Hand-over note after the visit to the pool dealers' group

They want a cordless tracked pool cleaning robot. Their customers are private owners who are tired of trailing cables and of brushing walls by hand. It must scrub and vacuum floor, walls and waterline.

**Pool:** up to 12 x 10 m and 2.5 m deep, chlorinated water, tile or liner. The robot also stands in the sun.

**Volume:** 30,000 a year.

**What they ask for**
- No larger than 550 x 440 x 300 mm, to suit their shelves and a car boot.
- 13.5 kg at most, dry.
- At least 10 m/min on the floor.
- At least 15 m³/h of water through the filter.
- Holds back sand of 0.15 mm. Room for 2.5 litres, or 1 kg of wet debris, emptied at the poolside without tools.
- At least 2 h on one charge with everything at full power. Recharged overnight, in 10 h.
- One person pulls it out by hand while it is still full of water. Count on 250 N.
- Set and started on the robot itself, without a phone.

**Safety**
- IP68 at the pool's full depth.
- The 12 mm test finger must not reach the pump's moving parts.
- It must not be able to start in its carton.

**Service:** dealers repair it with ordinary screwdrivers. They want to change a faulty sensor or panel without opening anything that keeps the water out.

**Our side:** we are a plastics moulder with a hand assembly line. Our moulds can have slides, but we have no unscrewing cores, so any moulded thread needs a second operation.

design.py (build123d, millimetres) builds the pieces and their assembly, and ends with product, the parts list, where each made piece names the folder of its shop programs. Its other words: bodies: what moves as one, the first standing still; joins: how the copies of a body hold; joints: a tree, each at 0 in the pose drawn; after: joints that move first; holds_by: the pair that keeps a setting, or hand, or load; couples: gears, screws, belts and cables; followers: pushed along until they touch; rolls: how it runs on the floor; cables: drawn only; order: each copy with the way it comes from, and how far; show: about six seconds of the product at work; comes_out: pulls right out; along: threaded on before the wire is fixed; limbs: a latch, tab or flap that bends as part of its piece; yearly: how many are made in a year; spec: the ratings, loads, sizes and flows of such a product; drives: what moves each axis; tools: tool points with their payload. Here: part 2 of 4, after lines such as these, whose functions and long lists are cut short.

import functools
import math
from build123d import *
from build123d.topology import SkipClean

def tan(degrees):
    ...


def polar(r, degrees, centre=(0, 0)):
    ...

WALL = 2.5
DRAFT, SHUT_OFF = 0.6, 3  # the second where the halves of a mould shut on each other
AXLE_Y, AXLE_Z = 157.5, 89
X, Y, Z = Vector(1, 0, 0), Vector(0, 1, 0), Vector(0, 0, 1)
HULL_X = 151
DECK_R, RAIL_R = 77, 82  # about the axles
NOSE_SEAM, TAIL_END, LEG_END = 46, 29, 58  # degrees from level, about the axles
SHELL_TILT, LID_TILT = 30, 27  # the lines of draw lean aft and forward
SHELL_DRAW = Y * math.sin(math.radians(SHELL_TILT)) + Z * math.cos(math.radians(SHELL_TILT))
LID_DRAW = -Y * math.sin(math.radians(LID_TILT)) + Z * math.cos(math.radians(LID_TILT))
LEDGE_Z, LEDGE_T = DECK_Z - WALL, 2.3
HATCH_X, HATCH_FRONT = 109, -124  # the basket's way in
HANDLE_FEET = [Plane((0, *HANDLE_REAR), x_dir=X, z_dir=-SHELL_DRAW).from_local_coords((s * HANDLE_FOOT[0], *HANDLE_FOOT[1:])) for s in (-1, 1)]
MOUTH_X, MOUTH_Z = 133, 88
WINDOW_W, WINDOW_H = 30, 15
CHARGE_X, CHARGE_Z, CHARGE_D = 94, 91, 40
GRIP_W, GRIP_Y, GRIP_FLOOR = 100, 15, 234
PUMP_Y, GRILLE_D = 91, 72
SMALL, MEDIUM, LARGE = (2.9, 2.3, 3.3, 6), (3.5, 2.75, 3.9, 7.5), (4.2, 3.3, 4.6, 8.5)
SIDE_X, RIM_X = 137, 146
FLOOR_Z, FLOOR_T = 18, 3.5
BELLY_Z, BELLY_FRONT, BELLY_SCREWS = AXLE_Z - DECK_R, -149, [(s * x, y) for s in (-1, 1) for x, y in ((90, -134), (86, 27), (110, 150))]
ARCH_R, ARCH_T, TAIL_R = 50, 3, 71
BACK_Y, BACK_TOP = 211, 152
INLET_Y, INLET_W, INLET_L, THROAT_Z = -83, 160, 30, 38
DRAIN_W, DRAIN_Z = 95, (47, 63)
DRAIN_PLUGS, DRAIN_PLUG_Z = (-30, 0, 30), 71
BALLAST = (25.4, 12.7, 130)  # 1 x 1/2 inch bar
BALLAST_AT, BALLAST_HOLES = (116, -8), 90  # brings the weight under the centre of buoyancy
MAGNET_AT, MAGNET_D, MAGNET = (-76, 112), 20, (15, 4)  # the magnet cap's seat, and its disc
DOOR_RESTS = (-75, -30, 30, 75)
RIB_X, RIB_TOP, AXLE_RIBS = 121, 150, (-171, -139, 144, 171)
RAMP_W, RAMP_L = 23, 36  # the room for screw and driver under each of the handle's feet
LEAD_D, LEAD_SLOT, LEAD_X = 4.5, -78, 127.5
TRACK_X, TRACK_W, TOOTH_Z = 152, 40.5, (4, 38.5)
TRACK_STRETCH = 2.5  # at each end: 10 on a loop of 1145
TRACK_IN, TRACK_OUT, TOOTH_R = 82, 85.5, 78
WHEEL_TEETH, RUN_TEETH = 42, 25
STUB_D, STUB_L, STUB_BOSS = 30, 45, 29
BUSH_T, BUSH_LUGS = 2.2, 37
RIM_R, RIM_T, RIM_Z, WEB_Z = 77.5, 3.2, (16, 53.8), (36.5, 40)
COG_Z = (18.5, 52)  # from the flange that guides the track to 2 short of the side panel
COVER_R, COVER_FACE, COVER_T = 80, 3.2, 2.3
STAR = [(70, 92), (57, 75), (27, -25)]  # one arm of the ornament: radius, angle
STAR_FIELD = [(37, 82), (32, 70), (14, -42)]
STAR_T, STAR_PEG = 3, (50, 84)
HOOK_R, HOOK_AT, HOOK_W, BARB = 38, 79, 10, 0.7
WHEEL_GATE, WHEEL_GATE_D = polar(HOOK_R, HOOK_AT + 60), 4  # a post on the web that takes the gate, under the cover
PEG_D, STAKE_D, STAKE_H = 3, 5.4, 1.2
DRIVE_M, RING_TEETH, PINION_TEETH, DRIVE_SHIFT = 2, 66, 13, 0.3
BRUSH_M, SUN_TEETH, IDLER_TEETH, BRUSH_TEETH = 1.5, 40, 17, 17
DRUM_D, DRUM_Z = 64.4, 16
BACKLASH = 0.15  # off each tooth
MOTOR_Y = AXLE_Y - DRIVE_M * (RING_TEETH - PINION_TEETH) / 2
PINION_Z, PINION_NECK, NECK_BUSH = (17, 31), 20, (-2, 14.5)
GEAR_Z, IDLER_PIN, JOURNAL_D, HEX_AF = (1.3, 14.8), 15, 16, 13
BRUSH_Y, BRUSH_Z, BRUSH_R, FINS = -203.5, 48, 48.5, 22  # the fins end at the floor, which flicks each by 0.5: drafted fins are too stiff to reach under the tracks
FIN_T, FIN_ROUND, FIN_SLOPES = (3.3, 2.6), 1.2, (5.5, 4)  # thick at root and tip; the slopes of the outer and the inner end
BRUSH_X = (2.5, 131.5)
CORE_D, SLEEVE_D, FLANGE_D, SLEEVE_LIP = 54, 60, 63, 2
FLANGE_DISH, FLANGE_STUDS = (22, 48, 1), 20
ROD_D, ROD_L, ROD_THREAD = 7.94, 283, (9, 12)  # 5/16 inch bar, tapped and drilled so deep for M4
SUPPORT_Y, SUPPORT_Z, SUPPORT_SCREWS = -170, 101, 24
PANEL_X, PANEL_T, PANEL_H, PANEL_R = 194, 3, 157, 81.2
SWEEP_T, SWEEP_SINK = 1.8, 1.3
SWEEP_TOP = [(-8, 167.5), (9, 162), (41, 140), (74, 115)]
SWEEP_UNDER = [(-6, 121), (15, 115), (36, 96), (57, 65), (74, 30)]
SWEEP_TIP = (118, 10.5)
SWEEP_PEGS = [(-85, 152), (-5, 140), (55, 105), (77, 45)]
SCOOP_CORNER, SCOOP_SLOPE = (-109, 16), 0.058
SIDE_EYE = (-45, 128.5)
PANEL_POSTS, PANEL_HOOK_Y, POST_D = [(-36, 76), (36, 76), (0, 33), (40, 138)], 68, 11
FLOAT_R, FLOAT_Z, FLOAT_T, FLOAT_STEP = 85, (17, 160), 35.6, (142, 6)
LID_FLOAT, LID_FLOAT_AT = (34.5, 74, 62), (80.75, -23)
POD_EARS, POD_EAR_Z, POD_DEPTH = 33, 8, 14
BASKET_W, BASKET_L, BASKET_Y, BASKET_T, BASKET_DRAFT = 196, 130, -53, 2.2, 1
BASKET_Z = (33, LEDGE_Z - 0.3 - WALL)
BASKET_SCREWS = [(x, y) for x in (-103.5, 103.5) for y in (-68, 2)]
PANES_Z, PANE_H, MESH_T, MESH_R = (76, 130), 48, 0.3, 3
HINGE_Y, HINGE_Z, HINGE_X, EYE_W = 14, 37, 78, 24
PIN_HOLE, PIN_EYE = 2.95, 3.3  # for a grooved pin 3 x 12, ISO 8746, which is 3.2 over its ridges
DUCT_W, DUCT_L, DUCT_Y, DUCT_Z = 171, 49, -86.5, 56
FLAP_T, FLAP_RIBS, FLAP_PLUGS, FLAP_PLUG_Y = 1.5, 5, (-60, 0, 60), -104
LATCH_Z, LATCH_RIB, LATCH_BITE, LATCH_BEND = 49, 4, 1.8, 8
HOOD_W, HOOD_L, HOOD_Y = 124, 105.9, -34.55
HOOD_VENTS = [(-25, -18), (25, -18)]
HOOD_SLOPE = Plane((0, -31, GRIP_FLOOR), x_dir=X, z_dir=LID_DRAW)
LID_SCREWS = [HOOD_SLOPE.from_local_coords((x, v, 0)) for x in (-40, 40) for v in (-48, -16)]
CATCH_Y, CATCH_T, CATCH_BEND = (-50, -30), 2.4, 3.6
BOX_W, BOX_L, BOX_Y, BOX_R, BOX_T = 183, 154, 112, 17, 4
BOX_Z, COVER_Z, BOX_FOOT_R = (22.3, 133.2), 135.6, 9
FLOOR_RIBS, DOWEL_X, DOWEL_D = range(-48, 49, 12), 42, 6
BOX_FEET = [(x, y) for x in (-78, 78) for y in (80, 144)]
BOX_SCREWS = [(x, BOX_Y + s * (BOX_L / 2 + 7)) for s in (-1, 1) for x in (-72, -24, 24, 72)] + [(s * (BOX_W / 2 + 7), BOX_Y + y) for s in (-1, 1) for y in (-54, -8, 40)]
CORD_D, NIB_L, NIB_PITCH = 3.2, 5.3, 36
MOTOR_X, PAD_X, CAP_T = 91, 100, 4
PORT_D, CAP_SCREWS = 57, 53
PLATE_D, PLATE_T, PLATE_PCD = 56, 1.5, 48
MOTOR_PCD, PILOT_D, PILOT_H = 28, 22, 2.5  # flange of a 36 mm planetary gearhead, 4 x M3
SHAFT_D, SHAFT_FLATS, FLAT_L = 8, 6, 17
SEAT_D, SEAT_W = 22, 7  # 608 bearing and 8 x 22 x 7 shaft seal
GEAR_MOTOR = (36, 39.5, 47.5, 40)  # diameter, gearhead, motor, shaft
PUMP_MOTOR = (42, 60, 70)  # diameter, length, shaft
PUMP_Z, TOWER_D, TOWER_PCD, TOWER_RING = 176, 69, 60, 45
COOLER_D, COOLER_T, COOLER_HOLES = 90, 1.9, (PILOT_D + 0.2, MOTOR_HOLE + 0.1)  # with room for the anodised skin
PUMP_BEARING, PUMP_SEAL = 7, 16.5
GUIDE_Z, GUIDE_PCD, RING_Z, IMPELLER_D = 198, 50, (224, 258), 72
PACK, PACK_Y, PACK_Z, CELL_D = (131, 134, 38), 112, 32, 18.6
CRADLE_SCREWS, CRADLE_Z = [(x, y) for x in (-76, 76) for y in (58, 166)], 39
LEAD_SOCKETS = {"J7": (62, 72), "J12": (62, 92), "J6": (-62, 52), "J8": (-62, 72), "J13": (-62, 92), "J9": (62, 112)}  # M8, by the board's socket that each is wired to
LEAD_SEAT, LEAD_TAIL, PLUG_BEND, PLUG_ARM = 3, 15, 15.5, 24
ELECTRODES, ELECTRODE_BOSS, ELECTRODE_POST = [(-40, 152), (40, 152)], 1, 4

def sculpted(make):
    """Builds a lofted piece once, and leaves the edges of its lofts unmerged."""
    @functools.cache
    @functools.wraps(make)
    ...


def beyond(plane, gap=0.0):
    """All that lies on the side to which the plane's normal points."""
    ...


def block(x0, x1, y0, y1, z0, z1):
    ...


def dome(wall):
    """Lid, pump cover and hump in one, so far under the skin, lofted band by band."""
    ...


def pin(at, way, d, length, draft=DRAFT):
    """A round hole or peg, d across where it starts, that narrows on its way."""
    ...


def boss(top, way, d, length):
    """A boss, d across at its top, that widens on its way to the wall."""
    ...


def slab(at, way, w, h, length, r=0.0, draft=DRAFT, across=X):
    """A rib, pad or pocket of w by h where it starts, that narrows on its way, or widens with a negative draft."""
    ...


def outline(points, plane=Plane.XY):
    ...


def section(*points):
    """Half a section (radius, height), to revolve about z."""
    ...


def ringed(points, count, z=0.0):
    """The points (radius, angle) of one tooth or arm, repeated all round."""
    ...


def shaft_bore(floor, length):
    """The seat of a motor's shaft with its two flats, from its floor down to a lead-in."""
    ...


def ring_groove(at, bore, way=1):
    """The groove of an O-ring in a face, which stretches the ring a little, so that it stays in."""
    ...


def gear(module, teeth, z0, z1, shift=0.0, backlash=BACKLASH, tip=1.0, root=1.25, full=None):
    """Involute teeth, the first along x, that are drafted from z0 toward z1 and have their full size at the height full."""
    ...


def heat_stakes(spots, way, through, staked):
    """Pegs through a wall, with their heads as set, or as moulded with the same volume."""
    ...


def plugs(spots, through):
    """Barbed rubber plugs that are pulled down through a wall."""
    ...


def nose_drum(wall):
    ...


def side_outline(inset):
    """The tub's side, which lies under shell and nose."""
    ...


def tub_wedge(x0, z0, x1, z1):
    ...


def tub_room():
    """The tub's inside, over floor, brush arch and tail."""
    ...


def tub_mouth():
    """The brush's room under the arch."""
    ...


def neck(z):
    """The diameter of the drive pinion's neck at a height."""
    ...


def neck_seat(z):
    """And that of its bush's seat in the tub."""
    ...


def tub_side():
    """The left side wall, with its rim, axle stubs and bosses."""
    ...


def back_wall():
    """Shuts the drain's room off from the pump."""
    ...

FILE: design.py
def back_face(z):
    """Where the outside of the tub's back wall lies at a height."""
    return BACK_Y - 0.95 + (BACK_TOP - z) * tan(0.5)


def back_holes():
    drains = [slab((x, BACK_Y + 1, sum(DRAIN_Z) / 2), -Y, 24, DRAIN_Z[1] - DRAIN_Z[0], 5, 3) for x in (-27, 0, 27)]
    return drains + [pin((x, BACK_Y + 1, DRAIN_PLUG_Z), -Y, 4, 5, 0) for x in DRAIN_PLUGS] + [pin((CHARGE_X, BACK_Y + 1, CHARGE_Z), -Y, 16.2, 5, 0)]


def drain_notch():
    return slab((0, BACK_Y + 15, 57), -Z, DRAIN_W + 1, 30, 32, draft=SHUT_OFF)


def ramp(at, wall):
    """Rises from the arch to the nose, and takes a foot of the handle's pocket; with a wall, the room under it"""
    body = slab((at.X, at.Y + 4, MOUTH_Z), Z, RAMP_W + 2 * (ARCH_T - wall), RAMP_L, 30, draft=SHUT_OFF)
    return body.cut(beyond(Plane(at, z_dir=SHELL_DRAW), -wall))


def ramp_hole(at):
    """Takes the handle's screw aslant, and is drawn straight down."""
    top, more = Plane(at, x_dir=X.cross(SHELL_DRAW), z_dir=SHELL_DRAW), ARCH_T * tan(SHELL_TILT + 1)
    with BuildPart() as hole:
        for deep, long, wide in ((0, 0.1, LARGE[2]), (ARCH_T, 0.1 + more, LARGE[2] + 0.1)):
            with BuildSketch(top.offset(-deep)):
                with Locations((-long / 2, 0)):
                    SlotCenterToCenter(long, wide)
        loft(ruled=True)
    return hole.part


def throat():
    return slab((0, INLET_Y, FLOOR_Z), Z, INLET_W + 0.4, INLET_L + 0.4, FLOOR_T, 3.5)


@functools.cache
def make_chassis_tub():
    floor, inner = FLOOR_Z + FLOOR_T, MOUTH_X - 1
    with BuildPart() as tub:
        add(Solid.extrude(side_outline(0), Z * 2 * inner).moved(Plane.YZ.offset(-inner).location))
        side = tub_side()
        add([side, side.mirror(Plane.YZ)])
        add([tub_room(), tub_mouth()], mode=Mode.SUBTRACT)
        # Ramps for the handle's feet
        add([ramp(p, 0).cut(tub_mouth()) & nose_drum(WALL + 0.2) for p in HANDLE_FEET])
        add([room for p in HANDLE_FEET for room in (ramp(p, ARCH_T), ramp_hole(p))], mode=Mode.SUBTRACT)
        # Back wall with the drain and the charging socket's hole
        add(back_wall())
        add(drain_notch(), mode=Mode.SUBTRACT)
        add(back_holes(), mode=Mode.SUBTRACT)
        # Ribs behind the axle stubs, and one on each side with a slot that grips the leads
        wide = SIDE_X - 0.5 - RIB_X
        add([slab((s * (RIB_X + wide / 2), y, RIB_TOP), -Z, wide, 1.6, RIB_TOP - floor, draft=-0.5) & tub_room() for s in (-1, 1) for y in (*AXLE_RIBS, LEAD_SLOT)])
        add([slab((s * LEAD_X, LEAD_SLOT, RIB_TOP), -Z, LEAD_D - 0.1, 6, 2.6 * LEAD_D) for s in (-1, 1)], mode=Mode.SUBTRACT)
        # Floor ribs, and the inlet's collar, which enters the basket's duct with 0.35 to spare
        ribs = [slab((s * 95, 47, floor), Z, 2.2, 215, 7) for s in (-1, 1)] + [slab((s * 32, -17, floor), Z, 2.2, 88, 7) for s in (-1, 1)] + [slab((0, y, floor), Z, w, 2.2, 6) for y, w in ((5, 190), (-143, 2 * RIB_X - 10))]
        ribs += [slab((x, DUCT_Y - DUCT_L / 2 - 4.5, floor), Z, 2.4, 10, BASKET_Z[0] - WALL - 0.3 - floor) for x in DOOR_RESTS]  # hold the basket's door shut against the suction
        collar = slab((0, DUCT_Y, floor), Z, DUCT_W - 4.9, DUCT_L - 4.9, THROAT_Z - floor, 4) & slab((0, DUCT_Y, floor), Z, DUCT_W + 4.5, DUCT_L + 4.5, THROAT_Z - floor, 8.7, 19)
        add(ribs + [collar.cut(slab((0, DUCT_Y, floor), Z, DUCT_W - 9.8, DUCT_L - 9.8, THROAT_Z - floor, 1.6, -DRAFT))])
        add([boss((x, y, FLOOR_Z + 14), -Z, MEDIUM[3], 14 - FLOOR_T) for x, y in BELLY_SCREWS])
        add([throat(), *[pin((x, y, FLOOR_Z), Z, MEDIUM[1], 12, 0.5) for x, y in BELLY_SCREWS]], mode=Mode.SUBTRACT)
        # Seat of the brush support
        spots = [Vector(s * SUPPORT_SCREWS / 2, SUPPORT_Y, SUPPORT_Z) for s in (-1, 1)]
        add([boss(p, -Z, MEDIUM[3], 18) & tub_room() for p in spots])
        add([pin(p, -Z, MEDIUM[1], 12, 0.5) for p in spots] + [slab((0, BRUSH_Y + 15, SUPPORT_Z), -Z, 4.6, 53, 30)], mode=Mode.SUBTRACT)
        with BuildSketch(Plane.XY.offset(FLOOR_Z)):
            with Locations(*BOX_FEET):
                Circle(MEDIUM[2] / 2)
            with Locations((DOWEL_X, MOTOR_Y)):  # a hole and a slot locate the motor box
                Circle(DOWEL_D / 2 + 0.04)
            with Locations((-DOWEL_X, MOTOR_Y)):
                SlotCenterToCenter(1, DOWEL_D + 0.08)
            with Locations(*[(s * BALLAST_AT[0], BALLAST_AT[1] + t * BALLAST_HOLES / 2) for s in (-1, 1) for t in (-1, 1)]):
                Circle(LARGE[2] / 2)
        extrude(amount=FLOOR_T, mode=Mode.SUBTRACT)
    return tub.part


def belly(inset):
    """The underside, from the brush round to the shell's tail, so far under its skin."""
    rear, front, top = (AXLE_Y, AXLE_Z), BELLY_FRONT + inset, AXLE_Z - BELLY_Z
    with BuildPart() as body:
        with BuildSketch(Plane.YZ):
            with BuildLine():
                tail = CenterArc(rear, DECK_R - inset, 270, 89.8 - TAIL_END + inset)
                Polyline(tail @ 1, rear, (front - top * tan(DRAFT), AXLE_Z), (front, BELLY_Z + inset), tail @ 0)
            make_face()
        extrude(amount=HULL_X, both=True)
        add(tub_wedge(RIM_X - inset - 0.5, BELLY_Z, RIM_X - inset - 0.5 + top * tan(DRAFT), AXLE_Z), mode=Mode.INTERSECT)
    return body.part.solid()


@functools.cache
def make_bottom_cover():
    skin, seat = BELLY_Z + WALL, FLOOR_Z - WALL
    with BuildPart() as cover:
        add(belly(0))
        add(belly(WALL), mode=Mode.SUBTRACT)
        ribs = [slab((x, 15, skin - 1), Z, 1.8, 325, 6) for x in (-100, -55, 55, 100)] + [slab((0, y, skin - 1), Z, 2 * RIM_X - 3, 1.8, 6) for y in (-45, 45, 95)]
        add([rib & belly(WALL / 2) for rib in ribs] + [slab((0, INLET_Y, skin), Z, INLET_W + 5.6, INLET_L + 5.6, 5, 6)])
        add(Solid.extrude(side_outline(-0.25), Z * 2 * HULL_X).moved(Plane.YZ.offset(-HULL_X).location), mode=Mode.SUBTRACT)
        add([boss((x, y, FLOOR_Z), -Z, 12, FLOOR_Z - skin) for x, y in BELLY_SCREWS])
        add([h for x, y in BELLY_SCREWS for h in (boss((x, y, seat), -Z, 7.6, 5), pin((x, y, seat), Z, MEDIUM[2], WALL, 0))], mode=Mode.SUBTRACT)
        # Inlet, drain, and the seat of the magnet cap, with its lead-in
        add([slab((0, INLET_Y, BELLY_Z), Z, INLET_W + 0.6, INLET_L + 0.6, 8, 3.5), slab((0, INLET_Y, BELLY_Z), Z, INLET_W + 3, INLET_L + 3, 1.5, 4.7, 45)], mode=Mode.SUBTRACT)
        add([drain_notch(), pin((*MAGNET_AT, BELLY_Z), Z, MAGNET_D, WALL, 0), pin((*MAGNET_AT, BELLY_Z), Z, MAGNET_D + 1.2, 0.8, 45)], mode=Mode.SUBTRACT)
    return cover.part


def make_magnet_cap():
    """Snaps into the belly, whose skin lies on z = 0. It is drawn fitted, as the robot is shipped and stored, and is pulled out by its tab for use"""
    r, (d, high), floor = MAGNET_D / 2, MAGNET, 0.5
    with BuildPart() as cap:
        with BuildSketch():
            Circle(r + 4)
            SlotCenterPoint((0, r + 1), (0, r + 8), 12)
        extrude(amount=-1.5)
        revolve(section((0, 0), (r, 0), (r, WALL), (r + BARB, WALL), (r + BARB, WALL + 0.6), (r - 0.8, floor + high + 0.9), (d / 2 - BARB, floor + high + 0.9), (d / 2 - BARB, floor + high), (d / 2, floor + high),
                        (d / 2, floor), (0, floor)), Axis.Z)
    return cap.part


def make_ballast():
    with BuildPart() as bar:
        Box(BALLAST[0], BALLAST[2], BALLAST[1], align=(Align.CENTER, Align.CENTER, Align.MIN))
        with Locations((0, -BALLAST_HOLES / 2, BALLAST[1]), (0, BALLAST_HOLES / 2, BALLAST[1])):
            Hole(2)  # M4
    return bar.part


def make_drain_flap():
    """Hangs by its plugs, which lie on the x axis."""
    drop = DRAIN_PLUG_Z - DRAIN_Z[0] + 3
    with BuildPart() as flap:
        with BuildSketch():
            with Locations((0, (5 - drop) / 2)):
                RectangleRounded(DRAIN_W - 9, drop + 5, 3)
        extrude(amount=FLAP_T)
        add(plugs([(x, 0, 0) for x in DRAIN_PLUGS], 2.9))
    return flap.part


# ---------------------------------------------------------------- Side panels

def panel_outline():
    with BuildSketch(Plane.YZ) as plate:
        with Locations((0, AXLE_Z)):
            Rectangle(2 * SWEEP_TIP[0] - 2, PANEL_H)
        with Locations((-AXLE_Y, AXLE_Z), (AXLE_Y, AXLE_Z)):
            Circle(PANEL_R, mode=Mode.SUBTRACT)
    return plate.sketch.face()


def sweep_outline(gap):
    """The sweep's seat in the side panel, or with a gap the sweep itself."""
    top, under = [(y - gap, z - gap) for y, z in SWEEP_TOP], [(y + gap, z + gap) for y, z in (*SWEEP_UNDER, SWEEP_TIP)]
    with BuildSketch(Plane.YZ) as sweep:
        with BuildLine():
            Spline(*top, tangents=[(1, 0), (4, -3)])
            Polyline(top[-1], (AXLE_Y - 70, 90), (AXLE_Y, 0), under[-1], under[-2])
            Spline(*under[:-1], tangents=[(1, 0), (2, -5)])
            Polyline(under[0], (-AXLE_Y, under[0][1]), (-AXLE_Y, top[0][1]), top[0])
        make_face()
        with Locations((SIDE_EYE[0], SIDE_EYE[1] - 2)):
            RectangleRounded(WINDOW_W + 2.6 + 2 * gap, WINDOW_H + 6.6 + 2 * gap, 3, mode=Mode.SUBTRACT)
    return sweep.sketch.face()


def scoop(sink):
    """The hollow under the sweep, which deepens toward the tail."""
    def rim(x, inset):
        curve = [Vector(x, y - 1 - inset * 0.9, z - 1 - inset * 0.5) for y, z in SWEEP_UNDER[:-1]] + [Vector(x, SWEEP_UNDER[-1][0] - 1.5 - inset * 1.4, SWEEP_UNDER[-1][1] + inset * 1.3)]
        corners = [curve[-1], Vector(x, SCOOP_CORNER[0] - 20, SCOOP_CORNER[1] - 2 + inset * 1.3), Vector(x, SCOOP_CORNER[0] - 20, curve[0].Z), curve[0]]
        return Wire([Edge.make_spline(curve, tangents=[Y, Vector(0, 2, -5)]), *[Edge.make_line(a, b) for a, b in zip(corners, corners[1:])]])

    floor = Plane((PANEL_X, *SCOOP_CORNER), x_dir=(0, 0.647, 0.763), z_dir=(1, 0.763 * SCOOP_SLOPE, -0.647 * SCOOP_SLOPE))
    hollow = Solid.make_loft([rim(PANEL_X + 0.5, 0), rim(PANEL_X - 9, 9)], ruled=True) & beyond(floor)
    return hollow.moved(Pos(-sink, 0, 0))


def inner_side(z):
    """Where the inside of the tub's side wall lies at a height."""
    return MOUTH_X + 0.2 + (z - FLOOR_Z) * tan(DRAFT)


@functools.cache
def make_left_side_panel():
    back = PANEL_X - PANEL_T
    with BuildPart() as panel:
        extrude(panel_outline().moved(Pos(back, 0, 0)), PANEL_T, dir=X)
        add(scoop(PANEL_T) & Solid.extrude(panel_outline(), X * PANEL_X))
        # Guides behind the track's two runs, posts, and the two clips
        add([slab((back, 0, AXLE_Z + s * (TOOTH_R - 1.8)), -X, 200, 2.6, back - TRACK_X - 2, across=Y) for s in (-1, 1)])
        add([boss((SIDE_X, y, z), X, POST_D, back - SIDE_X) for y, z in PANEL_POSTS])
        add([pin((SIDE_X, y, z), X, POST_D - 3.4, back - SIDE_X).cut(scoop(PANEL_T)) for y, z in PANEL_POSTS], mode=Mode.SUBTRACT)
        catch = inner_side(AXLE_Z - 7) - 0.05
        for s in (-1, 1):
            clip = [(back, 0), (catch, 0), (catch, BARB + 0.1), (catch - 1, BARB + 0.1), (catch - 5, -0.8), (catch - 5, -1.9), (back, -2.7)]
            add(Solid.extrude(outline([(x, s * (PANEL_HOOK_Y + y)) for x, y in clip], Plane.XY.offset(AXLE_Z - 8)), Z * 16) & slab((back, s * PANEL_HOOK_Y, AXLE_Z), -X, 20, 14, 70, across=Y))
            gusset = outline([(x, s * (PANEL_HOOK_Y + y)) for x, y in ((back, -1), (TRACK_X, -1), (TRACK_X, -2.2), (back, -10))], Plane.XY.offset(AXLE_Z - 2))
            add(Solid.extrude(gusset, Z * 4) & slab((back, s * PANEL_HOOK_Y, AXLE_Z), -X, 30, 2.2, 50, across=Y))
        add(scoop(0), mode=Mode.SUBTRACT)
        extrude(sweep_outline(0).moved(Pos(PANEL_X - SWEEP_SINK, 0, 0)), PANEL_T, dir=X, mode=Mode.SUBTRACT)
        with BuildSketch(Plane.YZ.offset(back)):
            with Locations(SIDE_EYE):
                RectangleRounded(WINDOW_W + 1, WINDOW_H + 1, 2.5)
            with Locations(*SWEEP_PEGS):
                Circle(PEG_D / 2 + 0.1)
        extrude(amount=PANEL_T, mode=Mode.SUBTRACT)
    return panel.part


def make_right_side_panel():
    return mirror(make_left_side_panel(), Plane.YZ)


def make_left_sweep(staked=True):
    seat = PANEL_X - SWEEP_SINK
    with BuildPart() as sweep:
        extrude((sweep_outline(0.15) & panel_outline()).face().moved(Pos(seat, 0, 0)), SWEEP_T, dir=X)
        add(heat_stakes([(seat, y, z) for y, z in SWEEP_PEGS], -X, PANEL_T - SWEEP_SINK, staked))
    return sweep.part


def make_right_sweep(staked=True):
    return mirror(make_left_sweep(staked), Plane.YZ)


def float_step():
    """Room for the shell's lugs and screws."""
    z, deep = FLOAT_STEP
    return slab((0, z - AXLE_Z + 20, 0), Z, 2 * AXLE_Y, 40, deep, draft=3)


def make_float():
    """Fills the room between two wheels, on either side. Its origin lies at the axles' height."""
    low, top = [z - AXLE_Z for z in FLOAT_Z]
    with BuildPart() as foam:
        with BuildSketch():
            with Locations((0, (low + top) / 2)):
                Rectangle(2 * SWEEP_TIP[0] - 30, top - low)
            with GridLocations(2 * AXLE_Y, 0, 2, 1):
                Circle(FLOAT_R, mode=Mode.SUBTRACT)
        extrude(amount=FLOAT_T, taper=1)
        add([boss((y, z - AXLE_Z, 0), Z, POST_D, FLOAT_T) for y, z in PANEL_POSTS[:3]], mode=Mode.SUBTRACT)  # tight on the panel's posts
        for s in (-1, 1):
            x, y = s * SIDE_EYE[0], SIDE_EYE[1] - AXLE_Z
            add([slab((x, y, 0), Z, WINDOW_W + 6, POD_EARS + 10, FLOAT_T, 12, -1), slab((s * (PANEL_HOOK_Y + 4), 0, 0), Z, 30, 16, FLOAT_T, 2, -1)], mode=Mode.SUBTRACT)
        add(float_step(), mode=Mode.SUBTRACT)
    return foam.part


def make_lid_float():
    with BuildPart() as foam:
        add(slab((0, 0, 0), Z, *LID_FLOAT, 8, 1.5))
    return foam.part


# ---------------------------------------------------------------- Tracks and wheels

def track_stations(shift):
    """Places at the teeth's pitch all round the track: a point on the line of the axles, and the angle that points outward."""
    end = AXLE_Y - TRACK_STRETCH
    step, turn = 2 * end / RUN_TEETH, 360 / WHEEL_TEETH
    half = [((end - (k + shift) * step, 0), 90) for k in range(RUN_TEETH)] + [((-end, 0), 90 + (k + shift) * turn) for k in range(WHEEL_TEETH // 2)]
    return half + [((-x, 0), a + 180) for (x, _), a in half]


def cleats(shift, r0, w0, r1, w1):
    return [Face(Wire.make_polygon([(r0, -w0 / 2), (r1, -w1 / 2), (r1, w1 / 2), (r0, w0 / 2)][::1 if r1 > r0 else -1])).moved(Location(at, a)) for at, a in track_stations(shift)]

@functools.cache
def make_track():
    """Drawn as moulded, and so into the wheels, which stretch it."""
    run = 2 * (AXLE_Y - TRACK_STRETCH)
    with BuildPart() as track:
        with BuildSketch():
            SlotCenterToCenter(run, 2 * TRACK_OUT)
            SlotCenterToCenter(run, 2 * TRACK_IN, mode=Mode.SUBTRACT)
            add(cleats(0, TRACK_OUT - 1, 8.4, AXLE_Z, 6.6))  # tread
        extrude(amount=TRACK_W)
        extrude([tooth.moved(Pos(0, 0, TOOTH_Z[0])) for tooth in cleats(0.5, TRACK_IN + 1, 7.4, TOOTH_R, 5.8)], TOOTH_Z[1] - TOOTH_Z[0], dir=Z)  # teeth, between the wheel's flange and its cover
        with BuildPart(mode=Mode.INTERSECT):  # the tread's outer end is bevelled
            with BuildSketch():
                SlotCenterToCenter(run, 2 * (TRACK_OUT + 0.3 + TRACK_W * tan(22)))
            extrude(amount=TRACK_W, taper=22)
    return track.part


def bush_bore(z):
    return STUB_D + 0.15 - 2 * z * tan(DRAFT)


def spokes(r0, r1, low):
    return [slab((*polar((r0 + r1) / 2, a), low), Z, r1 - r0, 2 + 2 * (WEB_Z[1] - low) * tan(DRAFT), WEB_Z[1] + 4 - low, across=polar(1, a)) for a in range(HOOK_AT + 30, HOOK_AT + 390, 60)]


def add_hub(web):
    """The hub, drafted both ways from the web that carries it, and its bore with a lead-in."""
    d = bush_bore(web) + 2 * BUSH_T + 7.4
    add([pin((0, 0, web), -Z, d, web - BUSH_T), pin((0, 0, web), Z, d, STUB_L - 0.2 - web)])
    add([pin((0, 0, 0), Z, bush_bore(0) + 2 * BUSH_T + 0.4, STUB_L), pin((0, 0, BUSH_T), Z, bush_bore(0) + 2 * BUSH_T + 1.4, 1, 40)], mode=Mode.SUBTRACT)


@functools.cache
def wheel_body():
    """Toothed rim and web, as both wheels have them."""
    def rim(z):
        less = (z - COG_Z[0]) * tan(DRAFT)
        return ringed([(r - less, s * math.degrees((w / 2 - less) / r)) for r, w, s in ((RIM_R, 4, -1), (TRACK_IN - 0.05, 3, -1), (TRACK_IN - 0.05, 3, 1), (RIM_R, 4, 1))], WHEEL_TEETH, z)

    with BuildPart() as wheel:
        add(Solid.make_loft([rim(z) for z in COG_Z], ruled=True))
        add(pin((0, 0, RIM_Z[0]), Z, 2 * TRACK_IN, COG_Z[0] - RIM_Z[0], 0))  # flange
        add(pin((0, 0, COG_Z[1]), Z, 2 * RIM_R - 1.2, RIM_Z[1] - COG_Z[1]))  # seat of the cover
        add([boss((0, 0, WEB_Z[0]), -Z, 2 * (RIM_R - RIM_T), 30), boss((0, 0, WEB_Z[1]), Z, 2 * (RIM_R - RIM_T), 30)], mode=Mode.SUBTRACT)
        add(spokes(25.3, RIM_R - 1.8, WEB_Z[1]))
        web = WEB_Z[1] - WEB_Z[0]
        add([boss((*polar(53, HOOK_AT + 60 * k), WEB_Z[0]), Z, 19, web) for k in range(6)], mode=Mode.SUBTRACT)
        add([slab((HOOK_R - 1.9, 0, WEB_Z[0]), Z, 4, HOOK_W + 0.6, web, draft=-DRAFT).moved(f) for f in hook_frames()], mode=Mode.SUBTRACT)  # the cover's clips catch here
        add(boss((*WHEEL_GATE, RIM_Z[1]), -Z, WHEEL_GATE_D, RIM_Z[1] - WEB_Z[1]))
    return wheel.part


@functools.cache
def make_rear_wheel():
    outer = DRIVE_M * (RING_TEETH / 2 + 1.25 + DRIVE_SHIFT) + 2.4
    with BuildPart() as wheel:
        add(wheel_body())
        teeth = gear(DRIVE_M, RING_TEETH, PINION_Z[0] - 1, WEB_Z[0], DRIVE_SHIFT, -BACKLASH, 1.25, 0.8, PINION_Z[1])
        add(pin((0, 0, WEB_Z[0]), -Z, 2 * outer + 0.4, WEB_Z[0] - PINION_Z[0]).cut(teeth))  # inner ring gear
        add_hub(WEB_Z[0])
    return wheel.part


def drum_room(more):
    """The hollow of the drum that carries the front wheel's gear."""
    return boss((0, 0, DRUM_Z + RIM_T - more), Z, DRUM_D - 6.4 + 2 * more, STUB_L)


@functools.cache
def make_front_wheel():
    root = BRUSH_M * (SUN_TEETH / 2 - 1.25)
    with BuildPart() as wheel:
        add(wheel_body())
        add(pin((0, 0, WEB_Z[0]), -Z, DRUM_D, WEB_Z[0] - DRUM_Z))
        add(drum_room(0), mode=Mode.SUBTRACT)
        teeth = gear(BRUSH_M, SUN_TEETH, DRUM_Z, GEAR_Z[0] + 0.2, full=GEAR_Z[1])
        add(teeth.cut(boss((0, 0, DRUM_Z), -Z, 2 * root - 5.4, DRUM_Z)))  # gear that drives the brush
        add(spokes(18.5, DRUM_D / 2 - 1.5, DRUM_Z + RIM_T))
        add_hub(DRUM_Z + 1.5)
    return wheel.part


def make_wheel_bushing():
    r0, r1, top = bush_bore(0) / 2, bush_bore(STUB_L) / 2, STUB_L - 0.2
    with BuildPart() as bush:
        revolve(section((r0 + 0.5, 0), (r0 + 6.5, 0), (r0 + 6.5, BUSH_T - 0.2), (r0 + BUSH_T, BUSH_T - 0.2), (r1 + BUSH_T, top - 0.6), (r1 + BUSH_T - 0.6, top), (r1, top), (r0, 0.5)), Axis.Z)
        add([pin((s * BUSH_LUGS / 2, 0, 0), -Z, 3.4, 2.5, 2) for s in (-1, 1)])  # lugs that key into the tub
    return bush.part


def make_wheel_disc():
    """Its floor lies on the stub's boss, its flange on the stub's end."""
    deep, r = STUB_L - STUB_BOSS, STUB_D / 2 - 3.1
    with BuildPart() as disc:
        revolve(section((LARGE[2] / 2, 0), (r - 0.8, 0), (r - 0.2, 0.6), (r, deep), (21, deep), (21, deep + WALL), (r - 2.2, deep + WALL), (r - 2.5, WALL), (LARGE[2] / 2, WALL)), Axis.Z)
        add([pin((*polar(8.2, a), 0), -Z, 3.4, 4.5, 2) for a in (20, 160)])  # keys beside the stub's ribs
    return disc.part


def hook_frames():
    return [Rot(0, 0, HOOK_AT + 120 * k) for k in range(3)]


def hook_sides():
    """The room between a clip's sides, which close in toward its barb."""
    long = COVER_FACE + 2 + RIM_Z[1] - WEB_Z[0]
    return slab((HOOK_R, 0, COVER_FACE + 2), -Z, 14, HOOK_W + 2 * (long - 5) * tan(SHUT_OFF), long + 5, draft=SHUT_OFF)


def hook_window():
    """The slot in a wheel cover through which the mould forms a clip's barb, sloped so that the cover can be prised off."""
    catch, top = WEB_Z[0] - RIM_Z[1], COVER_FACE + 1
    slot = section((HOOK_R, catch), (HOOK_R + 1.6, catch - 1.6 * tan(25)), (HOOK_R + 1.7 + (top - catch) * tan(SHUT_OFF), top), (HOOK_R - (top - catch) * tan(DRAFT), top))
    return Solid.extrude(slot.moved(Pos(0, -HOOK_W, 0)), Y * 2 * HOOK_W) & hook_sides()


@functools.cache
def make_wheel_cover():
    back, catch, lip = COVER_FACE - COVER_T, WEB_Z[0] - RIM_Z[1] - 0.05, RIM_R - RIM_T - 0.05
    with BuildPart() as cover:
        revolve(section((0, back), (lip - 2.3, back), (lip - 2.2, -4), (lip - 0.5, -4), (lip - 0.05, -3.4), (lip, 0), (COVER_R, 0), (COVER_R, 1.3), (73, COVER_FACE + 0.6), (71.8, COVER_FACE + 0.6), (70.5, COVER_FACE), (0, COVER_FACE)), Axis.Z)
        clip = section((HOOK_R - 2.3, back), (HOOK_R - 1.8, catch - 3.4), (HOOK_R - 0.6, catch - 3.4), (HOOK_R + BARB + 0.1, catch - 1), (HOOK_R + BARB + 0.1, back))
        clip = Solid.extrude(clip.moved(Pos(0, -HOOK_W, 0)), Y * 2 * HOOK_W) & hook_sides()
        add([clip.moved(f) for f in hook_frames()])
        add([hook_window().moved(f) for f in hook_frames()], mode=Mode.SUBTRACT)
        with PolarLocations(STAR_PEG[0], 3, STAR_PEG[1]):
            Hole(PEG_D / 2 + 0.1)
    return cover.part


def make_ornament(staked=True):
    with BuildPart() as star:
        extrude(Face(ringed(STAR[::-1], 3)), STAR_T, taper=15)
        add(Solid.extrude_taper(Face(ringed([(r, -a) for r, a in STAR_FIELD], 3)), Z * 1.2, 40).moved(Pos(0, 0, STAR_T) * Rot(180, 0, 0)), mode=Mode.SUBTRACT)
        add(heat_stakes([(*polar(STAR_PEG[0], STAR_PEG[1] + 120 * k), 0) for k in range(3)], -Z, COVER_T, staked))
    return star.part


def shaft_end():
    """The gearmotor shaft's end, from the tub's side."""
    return MOTOR_X + GEAR_MOTOR[3] - SIDE_X


@functools.cache
def make_drive_pinion():
    end, nose = shaft_end(), shaft_end() - FLAT_L + 2
    with BuildPart() as pinion:
        add(gear(DRIVE_M, PINION_TEETH, *PINION_Z, DRIVE_SHIFT))
        add([boss((0, 0, end - 0.5), Z, neck(end - 0.5), PINION_Z[0] - end + 0.5), boss((0, 0, nose), Z, 13.6, end - nose)])
        add([pin((0, 0, PINION_Z[1]), -Z, 16.4, PINION_Z[1] - PINION_Z[0] - 2), boss((0, 0, end + 3), Z, 13.6, PINION_Z[1] - end)], mode=Mode.SUBTRACT)
        add([shaft_bore(end, end - nose), pin((0, 0, end), Z, 4.4, 3, 0)], mode=Mode.SUBTRACT)
    return pinion.part


def make_pinion_bush():
    """Carries the pinion's neck, close behind its teeth"""
    low, top = NECK_BUSH
    flange = top + 1.5
    (b0, b1), (s0, s1) = [(neck(z) + 0.25) / 2 for z in (low, flange)], [(neck_seat(z) + 0.08) / 2 for z in NECK_BUSH]
    with BuildPart() as bush:
        revolve(section((b0, low), (s0 - 0.5, low), (s0, low + 0.8), (s1, top), (s1 + 2.4, top), (s1 + 2.4, flange), (b1 + 0.5, flange), (b1, flange - 0.5)), Axis.Z)
    return bush.part


@functools.cache
def make_idler():
    face = GEAR_Z[1] - GEAR_Z[0]
    with BuildPart() as idler:
        add(gear(BRUSH_M, IDLER_TEETH, 0, face))
        add(pin((0, 0, 0), Z, IDLER_PIN + 0.25, face), mode=Mode.SUBTRACT)
        add(pin((0, 0, 0), Z, IDLER_PIN + 1.2, 0.8, 45), mode=Mode.SUBTRACT)  # lead-in
    return idler.part


# ---------------------------------------------------------------- Brush

def hexagon(z, way, flats, length):
    with BuildPart() as bar:
        with BuildSketch():
            RegularPolygon(flats / 2, 6, major_radius=False)
        extrude(amount=length, taper=DRAFT)
    return bar.part.solid().moved(Plane((0, 0, z), x_dir=X, z_dir=way).location)


@functools.cache
def make_brush_gear():
    shoulder, seat = BRUSH_X[1] + 0.1 - SIDE_X, ROD_L / 2 - 0.2 - SIDE_X
    with BuildPart() as wheel:
        add(gear(BRUSH_M, BRUSH_TEETH, *GEAR_Z))
        add([pin((0, 0, GEAR_Z[0]), -Z, JOURNAL_D - 0.25, GEAR_Z[0] - shoulder, 0.5), hexagon(shoulder, -Z, HEX_AF, 14)])
        add([pin((0, 0, GEAR_Z[1]), -Z, 16.4, GEAR_Z[1] - seat), boss((0, 0, shoulder - 14), Z, ROD_D + 0.2, 30)], mode=Mode.SUBTRACT)
    return wheel.part


@functools.cache
def make_brush_core():
    """The flange at the outer end lies on z = 0."""
    long = BRUSH_X[1] - BRUSH_X[0] - WALL
    with BuildPart() as core:
        add([pin((0, 0, 0), Z, FLANGE_D, WALL, 0), pin((0, 0, WALL), Z, CORE_D, long - WALL, 0.5)])
        add([slab((*polar(CORE_D / 2 - 0.6, 90 * k), WALL), Z, 4, 3, 20, across=polar(1, 90 * k)) for k in range(4)])  # keys for the sleeve
        add(pin((0, 0, WALL), Z, CORE_D - 7.8, long, -0.5), mode=Mode.SUBTRACT)
        add(pin((0, 0, WALL), Z, HEX_AF + 6.6, 12))
        add(hexagon(0, Z, HEX_AF + 0.25, 15), mode=Mode.SUBTRACT)
        inner, outer, deep = FLANGE_DISH  # the flange's face is dished inside its rim, round four studs
        add(pin((0, 0, 0), Z, outer, deep, 20).cut(boss((0, 0, 0), Z, inner, deep), *[pin((*polar(FLANGE_STUDS, 90 * k), 0), Z, 3, deep, -20) for k in range(4)]), mode=Mode.SUBTRACT)
        with PolarLocations(19, 2, 45):
            Hole(2.5, WALL)  # lets water in and air out
    return core.part


def make_brush_end():
    """Closes the core's inner end."""
    bore = CORE_D - 7.8 + 2 * (BRUSH_X[1] - BRUSH_X[0] - 2 * WALL) * tan(0.5)
    with BuildPart() as end:
        revolve(section((ROD_D / 2 + 0.6, 0), (CORE_D / 2, 0), (CORE_D / 2, WALL), (bore / 2 - 0.05, WALL), (bore / 2 - 0.12, 7.4), (bore / 2 - 0.7, 8), (bore / 2 - 1.9, 8), (bore / 2 - 2, WALL),
                        (ROD_D / 2 + 2.7, WALL), (ROD_D / 2 + 2.5, 12), (ROD_D / 2 + 0.1, 12), (ROD_D / 2 + 0.22, 0.5)), Axis.Z)
    return end.part


@functools.cache
def make_brush_sleeve():
    """Its lip reaches over the brush's end, so that the fins of the two halves nearly meet."""
    z0, seat = WALL, BRUSH_X[1] - BRUSH_X[0] - WALL
    z1, root, knee = seat + SLEEVE_LIP, SLEEVE_D / 2, BRUSH_R - 1.3
    with BuildPart() as sleeve:
        with BuildSketch(Plane.XY.offset((z0 + z1) / 2)) as star:
            Circle(root)
            with PolarLocations(0, FINS, 180 / FINS):
                Polygon((root - 1, -FIN_T[0] / 2), (BRUSH_R, -FIN_T[1] / 2), (BRUSH_R, FIN_T[1] / 2), (root - 1, FIN_T[0] / 2), align=None)
            fillet([v for v in star.vertices() if abs(v.Y) > 0.1], FIN_ROUND)
        extrude(amount=(z1 - z0) / 2 + 1, both=True, taper=0.55)
        with BuildSketch(Plane.XZ) as fin:  # the fins' ends slope, and round into their tips
            outer, inner = z0 + FIN_SLOPES[0], z1 - FIN_SLOPES[1]
            Polygon((0, z0), (root + 1.5, z0), (knee, outer), (BRUSH_R + 2, outer + 8), (BRUSH_R + 2, inner - 8), (knee, inner), (root + 1.5, z1), (0, z1), align=None)
            fillet([v for v in fin.vertices() if abs(v.X - knee) < 0.1], 4)
        revolve(axis=Axis.Z, mode=Mode.INTERSECT)
        add([pin((0, 0, z0), Z, CORE_D - 0.06, z1 - z0, 0.5), boss((0, 0, seat), Z, CORE_D + 1, SLEEVE_LIP)], mode=Mode.SUBTRACT)
        add([slab((*polar(CORE_D / 2 - 0.6, 90 * k), z0), Z, 4.1, 3.1, 21, across=polar(1, 90 * k)) for k in range(4)], mode=Mode.SUBTRACT)
    return sleeve.part


def make_brush_axle():
    with BuildPart() as rod:
        Cylinder(ROD_D / 2, ROD_L)
        chamfer(rod.edges().filter_by(GeomType.CIRCLE), 0.5)
        tapped, drilled = ROD_THREAD
        for s in (-1, 1):
            revolve(section(*[(r, s * (ROD_L / 2 - deep)) for r, deep in ((0, 0), (2, 0), (2, tapped), (1.65, tapped), (1.65, drilled), (0, drilled + 1))]), Axis.Z, mode=Mode.SUBTRACT)
    return rod.part


def make_brush_support():
    with BuildPart() as support:
        with BuildSketch(Plane.YZ):
            with BuildLine():
                eye = CenterArc((BRUSH_Y, BRUSH_Z), 10.5, 179, 150)
                Polyline(eye @ 1, (SUPPORT_Y + 8.3, 82), (SUPPORT_Y + 8.7, SUPPORT_Z + 0.5), (SUPPORT_Y - 8, SUPPORT_Z + 0.5), (BRUSH_Y - 10.9, SUPPORT_Z - 2), eye @ 0)
            make_face()
            with Locations((BRUSH_Y, BRUSH_Z)):
                Circle(ROD_D / 2 + 0.1, mode=Mode.SUBTRACT)
        extrude(amount=3, both=True)
        add(slab((0, BRUSH_Y + 15, SUPPORT_Z + 1), -Z, 4, 80, 70, draft=0.55), mode=Mode.INTERSECT)
        with BuildSketch(Plane.XY.offset(SUPPORT_Z)):
            with Locations((0, SUPPORT_Y)):
                RectangleRounded(SUPPORT_SCREWS + 12, 18, 3)
                with GridLocations(SUPPORT_SCREWS, 0, 2, 1):
                    Circle(MEDIUM[2] / 2, mode=Mode.SUBTRACT)
        extrude(amount=WALL)
    return support.part


# ---------------------------------------------------------------- Filter basket

def basket_body(inset):
    top = BASKET_Z[1] + inset
    return slab((0, BASKET_Y, top), -Z, BASKET_W - 2 * inset + 2 * inset * tan(BASKET_DRAFT), BASKET_L - 2 * inset + 2 * inset * tan(BASKET_DRAFT), top - BASKET_Z[0] + inset, 10 - inset, BASKET_DRAFT)


def basket_faces():
    """The insides of the four walls, with z toward the outside, and each wall's width."""
    middle, lean = sum(PANES_Z) / 2, tan(BASKET_DRAFT)
    walls = []
    for way, half, wide in ((-Y, BASKET_L / 2, BASKET_W), (Y, BASKET_L / 2, BASKET_W), (-X, BASKET_W / 2, BASKET_L), (X, BASKET_W / 2, BASKET_L)):
        at = Vector(0, BASKET_Y, middle) + way * (half - BASKET_T - (BASKET_Z[1] - middle) * lean)
        walls.append((Plane(at, x_dir=Z.cross(way), z_dir=way - Z * lean), wide))
    return walls


def mesh(wide):
    with BuildPart() as cloth:
        with BuildSketch():
            RectangleRounded(wide - 25, PANES_Z[1] - PANES_Z[0] + PANE_H + 6, MESH_R)
        extrude(amount=MESH_T)
    return cloth.part


def make_long_mesh():
    return mesh(BASKET_W)


def make_short_mesh():
    return mesh(BASKET_L)


def knuckle(x0, x1, toward):
    """A hinge eye, with a web to the point toward (y, z)."""
    with BuildPart() as eye:
        with BuildSketch(Plane.YZ.offset(x0)):
            SlotCenterPoint(((HINGE_Y + toward[0]) / 2, (HINGE_Z + toward[1]) / 2), toward, 6.6)
        extrude(amount=x1 - x0)
    return eye.part


@functools.cache
def make_basket():
    front = BASKET_Y - BASKET_L / 2 + (BASKET_Z[1] - LATCH_Z) * tan(BASKET_DRAFT)
    with BuildPart() as basket:
        add(basket_body(0))
        with BuildSketch(Plane.XY.offset(BASKET_Z[1])):  # flange with four ears
            with Locations((0, BASKET_Y + 1.5)):
                RectangleRounded(BASKET_W + 6, BASKET_L + 9, 12)
            with Locations(*[(x - math.copysign(4, x), y) for x, y in BASKET_SCREWS]):
                SlotCenterToCenter(8, 9)
            with Locations(*BASKET_SCREWS):
                Circle(MEDIUM[2] / 2, mode=Mode.SUBTRACT)
        extrude(amount=-BASKET_T)
        for s in (-1, 1):
            add(knuckle(s * (HINGE_X + 3.3) - 3, s * (HINGE_X + 3.3) + 3, (HINGE_Y - 3.4, HINGE_Z)))
            add(pin((s * (HINGE_X - 1), HINGE_Y, HINGE_Z), X * s, PIN_HOLE, 8, 0), mode=Mode.SUBTRACT)
        add(slab((0, 2 * BASKET_Y - front - 1, LATCH_Z - 1), Y, BASKET_W - 24, 3.2, 9))  # stiffens the wall behind the hinge
        add(slab((0, front + 1, LATCH_Z - 1.5), -Y, BASKET_W - 26, 3, LATCH_RIB + 1))  # stiffens the front wall; the door's latch hooks over it
        ledge = block(-BASKET_W, BASKET_W, HINGE_Y - 13, HINGE_Y, BASKET_Z[0], BASKET_Z[0] + BASKET_T)  # stiffens the rear wall's lower edge
        add(basket_body(BASKET_T).cut(ledge), mode=Mode.SUBTRACT)
        for face, wide in basket_faces():
            count = 4 if wide == BASKET_W else 3
            pitch = (wide - 27) / count
            with BuildSketch(face):
                with GridLocations(pitch, PANES_Z[1] - PANES_Z[0], count, 2):
                    RectangleRounded(pitch - 4.5, PANE_H, 3)
            extrude(amount=BASKET_T + 0.5, both=True, mode=Mode.SUBTRACT)
            add(mesh(wide).moved(face.location), mode=Mode.SUBTRACT)  # the frame is moulded over the mesh
    return basket.part


def latch_face():
    """The inner face of the door's latch, at its barb."""
    return BASKET_Y - BASKET_L / 2 + (BASKET_Z[1] - LATCH_Z) * tan(BASKET_DRAFT) - LATCH_RIB - 0.15


def latch_sides():
    return slab((0, latch_face(), LATCH_Z - 22), Z, 18, 16, 38, draft=SHUT_OFF)


def latch_window():
    """The slot in the door through which the mould forms the latch's hook."""
    y, top, long = latch_face(), LATCH_Z + 0.1, 21
    slot = [(y, top), (y + 2.4, top), (y + 2.4 + long * tan(SHUT_OFF), top - long), (y - long * tan(DRAFT), top - long)]
    return Solid.extrude(outline(slot, Plane.YZ.offset(-10)), X * 20) & latch_sides()


@functools.cache
def make_basket_door():
    top, shrink = BASKET_Z[0] - 0.1, 2 * (BASKET_Z[1] - BASKET_Z[0]) * tan(BASKET_DRAFT)
    low, y = top - WALL, latch_face()
    with BuildPart() as door:
        with BuildSketch(Plane.XY.offset(low)):
            with Locations((0, BASKET_Y)):
                RectangleRounded(BASKET_W - shrink, BASKET_L - shrink, 8)
            with Locations((0, y + 3.5)):
                Rectangle(32, 12)
        extrude(amount=WALL)
        # Inlet duct, whose roof carries the flap
        add(slab((0, DUCT_Y, top), Z, DUCT_W, DUCT_L, DUCT_Z - top, 6))
        add(slab((0, DUCT_Y, low), Z, DUCT_W - 4.4, DUCT_L - 4.4, DUCT_Z - 2 - low, 4), mode=Mode.SUBTRACT)
        with BuildSketch(Plane.XY.offset(DUCT_Z)):
            with Locations((0, INLET_Y + 1)):
                RectangleRounded(INLET_W + 4, INLET_L + 2, 4)
            with Locations(*[(x, FLAP_PLUG_Y) for x in FLAP_PLUGS]):
                Circle(2)
        extrude(amount=-2, mode=Mode.SUBTRACT)
        # Latch and hinge eyes
        tip = y + 0.15 + LATCH_BITE
        arm = [(y - 2.3, top), (tip, top), (tip, LATCH_Z + 1.2), (y - 0.4, LATCH_Z + 5.5), (y - 0.6, LATCH_Z + 13), (y - 2, LATCH_Z + 13)]  # a square hook, with a lead-in and a tab for the finger
        add(Solid.extrude(outline(arm, Plane.YZ.offset(-9)), X * 18) & latch_sides())
        add([slab((x, DUCT_Y - DUCT_L / 2 - 0.6, top), Z, 2, 3.4, 7, draft=3) for x in (-50, -14, 14, 50)])  # lugs that back the basket's front wall
        add(latch_window(), mode=Mode.SUBTRACT)
        for s in (-1, 1):
            add([block(s * (HINGE_X - EYE_W), s * HINGE_X, HINGE_Y - long, HINGE_Y, z0, z1) for long, z0, z1 in ((6, low, top), (60, low - 2.6, low))])
            for inset, wide in ((0, 7), (9.5, 3.5), (15, 3.5), (EYE_W - 3.5, 3.5)):  # the eye and three ribs, whose heels stop the open door
                x0, x1 = sorted((s * (HINGE_X - inset), s * (HINGE_X - inset - wide)))
                root = Solid.extrude(outline([(HINGE_Y - 4.1, top), (HINGE_Y, top), (HINGE_Y - 3.1, top + 1.6)], Plane.YZ.offset(x0)), X * wide)
                rib = knuckle(x0, x1, (HINGE_Y, low + 3.3)).fuse(root, block(x0, x1, HINGE_Y, HINGE_Y + 5.5, HINGE_Z - 2.3, HINGE_Z + 2.3))
                add(rib & slab(((x0 + x1) / 2, HINGE_Y, low), Z, wide, 20, 12) if inset else rib)
            add(pin((s * (HINGE_X + 1), HINGE_Y, HINGE_Z), -X * s, PIN_EYE, 9, 0), mode=Mode.SUBTRACT)
    return door.part


def make_inlet_flap():
    """Its plugs lie on the x axis."""
    reach = DUCT_Y + DUCT_L / 2 - 0.5 - FLAP_PLUG_Y
    with BuildPart() as flap:
        with BuildSketch():
            with Locations((0, (reach - 5) / 2)):
                RectangleRounded(DUCT_W - 1, reach + 5, 5)
        extrude(amount=FLAP_T)
        add([slab((x, reach / 2 + 3, FLAP_T), Z, 2.4, reach - 8, FLAP_RIBS, 1, 2) for x in range(-72, 73, 16)])  # keep it from sagging through the duct's roof
        add(plugs([(x, 0, 0) for x in FLAP_PLUGS], 2))
    return flap.part


def hood(inset):
    base = BASKET_Z[1] - inset
    shape = slab((0, HOOD_Y, base), Z, HOOD_W - 2 * inset, HOOD_L - 2 * inset, GRIP_FLOOR - inset - base, 10 - inset)
    return shape.cut(beyond(HOOD_SLOPE, -inset))


@sculpted
def make_lid_liner():
    """The basket's roof, and the front half of the grip pocket."""
    low, top, edge = BASKET_Z[1], BASKET_Z[1] + WALL, HATCH_X - 0.3
    with BuildPart() as liner:
        with BuildSketch(Plane.XY.offset(low)):
            with Locations((0, BASKET_Y + 1.5)):
                RectangleRounded(2 * edge, BASKET_L + 10, 6)
            with Locations(*[(s * (edge - CATCH_T - 1.2), sum(CATCH_Y) / 2) for s in (-1, 1)]):  # slots that free the two catches
                Rectangle(2.4, CATCH_Y[1] - CATCH_Y[0], mode=Mode.SUBTRACT)
            with Locations(*[(s * (edge - 1), CATCH_Y[0] + 1) for s in (-1, 1)]):
                Rectangle(2 * CATCH_T, 2, mode=Mode.SUBTRACT)
        extrude(amount=WALL)
        add(hood(0))
        add(hood(WALL), mode=Mode.SUBTRACT)
        catch = LEDGE_Z - LEDGE_T - 0.1
        for s in (-1, 1):
            barb = [(edge - 2, low + 0.5), (edge - 1.9, catch - 4), (edge - 0.2, catch - 4), (edge + 0.3 + BARB, catch - 1.4), (edge + 0.3 + BARB, catch - 0.5), (edge, catch + 0.2), (edge, low + 0.5)]
            add(Solid.extrude(outline([(s * x, z) for x, z in barb], Plane.XZ.offset(-CATCH_Y[0] - 2)), Y * 6))
            add(block(s * (edge - CATCH_T), s * edge, CATCH_Y[0] + 2, CATCH_Y[1] + 12, low - WALL, low))  # stiffens the catch
        add([boss((x, y, top + 9), -Z, MEDIUM[3] - 0.5, 9) for x, y in BASKET_SCREWS])
        add([pin((x, y, low), Z, MEDIUM[1], 12, 0.5) for x, y in BASKET_SCREWS], mode=Mode.SUBTRACT)
        add([slab(p - LID_DRAW * (WALL / 2) + Z * 5, -Z, LARGE[2], 5.4, 10, 2.2, 0) for p in LID_SCREWS], mode=Mode.SUBTRACT)
        add([pin((x, y, GRIP_FLOOR + 1), -Z, 3, WALL + 2, 0) for x, y in HOOD_VENTS], mode=Mode.SUBTRACT)  # let the air out, so that the robot sinks
        rear = HOOD_Y + HOOD_L / 2 - 0.7
        fence = slab((0, rear - 3, GRIP_FLOOR - 0.5), Z, GRIP_W + 9.6, 46, 40, 8).cut(slab((0, rear - 3, GRIP_FLOOR - 1), Z, GRIP_W + 4.4, 40.8, 42, 5.5, -DRAFT))
        add(fence.cut(block(-90, 90, rear - 0.2, 90, 0, 300)) & dome(WALL + 0.5))
    return liner.part


# ---------------------------------------------------------------- Sealed motor box

def box_outline(inset, z):
    """Width, length and corner radius of the box's wall at a height."""
    less = inset + (BOX_Z[1] - z) * tan(DRAFT)
    return BOX_W - 2 * less, BOX_L - 2 * less, BOX_R - less


def box_body(inset):
    w, l, r = box_outline(inset, BOX_Z[1])
    body = slab((0, BOX_Y, BOX_Z[1]), -Z, w, l, BOX_Z[1] - BOX_Z[0] - inset, r)
    return body.fillet(BOX_FOOT_R - inset, body.edges().group_by(Axis.Z)[0])


def cap_screw_spots():
    return [(a * CAP_SCREWS / 2, b * CAP_SCREWS / 2) for a in (-1, 1) for b in (-1, 1)]


@functools.cache
def make_motor_box():
    floor, flange = BOX_Z[0] + BOX_T, COVER_Z - 11
    with BuildPart() as box:
        add(box_body(0).cut(beyond(Plane.XY.offset(flange + 1))))
        add(slab((0, BOX_Y, flange), Z, BOX_W, BOX_L, BOX_Z[1] - flange, BOX_R))  # tongue that presses the gasket
        with BuildSketch(Plane.XY.offset(flange)):
            with Locations((0, BOX_Y)):
                RectangleRounded(BOX_W + 22, BOX_L + 22, BOX_R + 5)
        extrude(amount=3)
        add([pin((x, y, flange), Z, MEDIUM[3], COVER_Z - flange) for x, y in BOX_SCREWS])
        add([pin((x, y, COVER_Z), -Z, MEDIUM[1], COVER_Z - flange, 0.5) for x, y in BOX_SCREWS], mode=Mode.SUBTRACT)
        add([boss((x, y, FLOOR_Z + FLOOR_T), Z, MEDIUM[3] + 1, 2) for x, y in BOX_FEET])
        for s in (-1, 1):  # dowels under the gearmotors' axis
            add(Solid.revolve(section((0, -3.8), (DOWEL_D / 2 - 0.7, -3.8), (DOWEL_D / 2 - 0.03, -3), (DOWEL_D / 2, 0), (0, 0)), 360, Axis.Z).moved(Pos(s * DOWEL_X, MOTOR_Y, BOX_Z[0])))
        # Ports for the two gearmotors
        ports = [(Vector(s * PAD_X, MOTOR_Y, AXLE_Z), -X * s) for s in (-1, 1)]
        add([boss(p, way, PORT_D + 8.6, 11) for p, way in ports])
        add([boss(p + Vector(0, y, z), way, MEDIUM[3], 11) for p, way in ports for y, z in cap_screw_spots()])
        add(box_body(BOX_T), mode=Mode.SUBTRACT)
        add([boss((x, y, floor + 9.2), -Z, MEDIUM[3] + 1, 9.2) for x, y in BOX_FEET])  # the feet's holes are blind
        add([slab((x, BOX_Y, floor), Z, 3, BOX_L - BOX_T, 3) & box_body(BOX_T / 2) for x in FLOOR_RIBS])  # at 3 m of water the floor bows 1.2, and stays 1.5 clear of the pack
        holes = [pin(p, way, PORT_D, 14) for p, way in ports] + [pin(p + Vector(0, y, z), way, MEDIUM[1], 10.6, 0.5) for p, way in ports for y, z in cap_screw_spots()]
        add(holes + [pin((x, y, FLOOR_Z + FLOOR_T), Z, MEDIUM[1], 11, 0.5) for x, y in BOX_FEET], mode=Mode.SUBTRACT)
        # Bosses for the battery's cradle, and ribs round the pack
        add([boss((x, y, CRADLE_Z), -Z, MEDIUM[3], CRADLE_Z - floor) for x, y in CRADLE_SCREWS])
        add([pin((x, y, CRADLE_Z), -Z, MEDIUM[1], CRADLE_Z - floor, 0.5) for x, y in CRADLE_SCREWS], mode=Mode.SUBTRACT)
        add([slab((0, PACK_Y + s * (PACK[1] / 2 + 1.5), floor), Z, 104, 2, 11) for s in (-1, 1)])
    return box.part


def make_box_gasket():
    w, l, r = box_outline(BOX_T / 2, BOX_Z[1])
    with BuildPart() as gasket:
        with BuildSketch(mode=Mode.PRIVATE) as line:
            RectangleRounded(w, l, r)
        path = line.wire()
        with BuildSketch(Plane(path @ 0, z_dir=path % 0)):
            Circle(CORD_D / 2)
        sweep(path=path)
        for s in (-1, 1):  # nibs that grip the groove's lips, so that it stays in the cover
            add([pin((k * NIB_PITCH, s * l / 2 - NIB_L / 2, 0), Y, 2, NIB_L, 0) for k in range(-2, 3)])
            add([pin((s * w / 2 - NIB_L / 2, (k + 0.5) * NIB_PITCH, 0), X, 2, NIB_L, 0) for k in range(-2, 2)])
    return gasket.part


def plate_spots():
    return [polar(PLATE_PCD / 2, 120 * k) for k in range(3)]


def motor_spots():
    return [polar(MOTOR_PCD / 2, 45 + 90 * k) for k in range(4)]


def guide_spots():
    return [polar(GUIDE_PCD / 2, 60 + 120 * k) for k in range(3)]


def tower_spots():
    return [polar(TOWER_PCD / 2, 45 + 90 * k) for k in range(4)]

@functools.cache
def make_box_cover():
    top, roof = COVER_Z + BOX_T, Vector(0, PUMP_Y, PUMP_Z)
    with BuildPart() as cover:
        with BuildSketch(Plane.XY.offset(COVER_Z)):
            with Locations((0, BOX_Y)):
                RectangleRounded(BOX_W + 23, BOX_L + 23, BOX_R + 5)
            with Locations(*BOX_SCREWS):
                Circle(MEDIUM[2] / 2, mode=Mode.SUBTRACT)
            with Locations(*LEAD_SOCKETS.values()):
                Circle(5.1, mode=Mode.SUBTRACT)  # M10 x 0.75
        extrude(amount=BOX_T)
        add([pin((x, y, top), -Z, 15, BOX_T - LEAD_SEAT, 0) for x, y in LEAD_SOCKETS.values()], mode=Mode.SUBTRACT)
        add([pin((x, y, COVER_Z), -Z, 9, ELECTRODE_BOSS, 0) for x, y in ELECTRODES])
        add([boss((x, y, top + ELECTRODE_POST), -Z, 10, ELECTRODE_POST) for x, y in ELECTRODES])  # the electrodes stand clear of any film of water
        add([pin((x, y, top + ELECTRODE_POST), -Z, d, deep, 0) for x, y in ELECTRODES for d, deep in ((4.2, ELECTRODE_POST + BOX_T + ELECTRODE_BOSS), (6.6, 0.8))], mode=Mode.SUBTRACT)  # O-ring 4 x 1
        for inset in (-2.2, BOX_T + 0.4):  # two lips, between which the gasket lies
            (w, l, r), at = box_outline(inset, BOX_Z[1]), (0, BOX_Y, COVER_Z)
            add(slab(at, -Z, w, l, 5, r).cut(slab(at, -Z, w - 3.6, l - 3.6, 5, r - 1.8, -DRAFT)))
        # No two ribs meet, so every bay drains over the cover's sides
        add([slab((0, y, top), Z, BOX_W, 2, 6) for y in (BOX_Y - 70, BOX_Y + 20, BOX_Y + 62)] + [slab((x, BOX_Y - 25, top), Z, 2, 68, 6) for x in (-74, 74)])
        # Tower of the pump motor, whose roof is open for the motor and has blind bosses under it
        add(boss(roof, -Z, TOWER_D, PUMP_Z - top))
        add(boss(roof - Z * BOX_T, -Z, TOWER_D - 2 * BOX_T, PUMP_Z - COVER_Z), mode=Mode.SUBTRACT)
        spots = [roof + Vector(x, y) for x, y in tower_spots()]
        add([boss(p - Z * 11, Z, MEDIUM[3] - 0.5, 8) for p in spots])
        add([pin(roof, -Z, PUMP_MOTOR[0] + 0.8, BOX_T), ring_groove(roof, TOWER_RING, -1), *[pin(p, -Z, MEDIUM[1], 8.5, 0.5) for p in spots]], mode=Mode.SUBTRACT)
    return cover.part


def make_cooling_plate():
    """The pump motor's face is screwed to it, and its rim stands in the water on the way to the impeller: 0.7 K/W"""
    with BuildPart() as plate:
        with BuildSketch():
            Circle(COOLER_D / 2)
            Circle(COOLER_HOLES[0] / 2, mode=Mode.SUBTRACT)
            with Locations(*motor_spots()):
                Circle(COOLER_HOLES[1] / 2, mode=Mode.SUBTRACT)
            with Locations(*tower_spots()):
                Circle(MEDIUM[2] / 2, mode=Mode.SUBTRACT)
        extrude(amount=COOLER_T)
    return plate.part


@functools.cache
def make_pump_cap(reamed=True):
    """Lies on the cooling plate, with the pump shaft's bearing and two seals. Heights count from the motor's face"""
    face, step, top, guide = COOLER_T + CAP_T, PUMP_BEARING + 3.2, PUMP_SEAL + 2 * SEAT_W + 0.6, GUIDE_Z - PUMP_Z
    with BuildPart() as cap:
        with BuildSketch(Plane.XY.offset(COOLER_T)):
            Circle(TOWER_D / 2 + 0.5)
            with Locations(*tower_spots()):
                Circle(MEDIUM[2] / 2, mode=Mode.SUBTRACT)
        extrude(amount=CAP_T)
        add([boss((0, 0, step), -Z, 44, step - face), boss((0, 0, top), -Z, SEAT_D + 6.4, top - step)])
        add([boss((x, y, guide), -Z, MEDIUM[3], guide - face) for x, y in guide_spots()])
        holes = [pin((0, 0, COOLER_T), Z, 37, PUMP_BEARING - COOLER_T), ring_groove((0, 0, COOLER_T), TOWER_RING), *[pin((x, y, guide), -Z, MEDIUM[1], guide - face, 0.5) for x, y in guide_spots()]]
        add(holes + [bearing_seat((0, 0, PUMP_BEARING), reamed), seat((0, 0, top), -Z, 2 * SEAT_W + 0.6), pin((0, 0, step), Z, 15, 10, 0)], mode=Mode.SUBTRACT)
    return cap.part
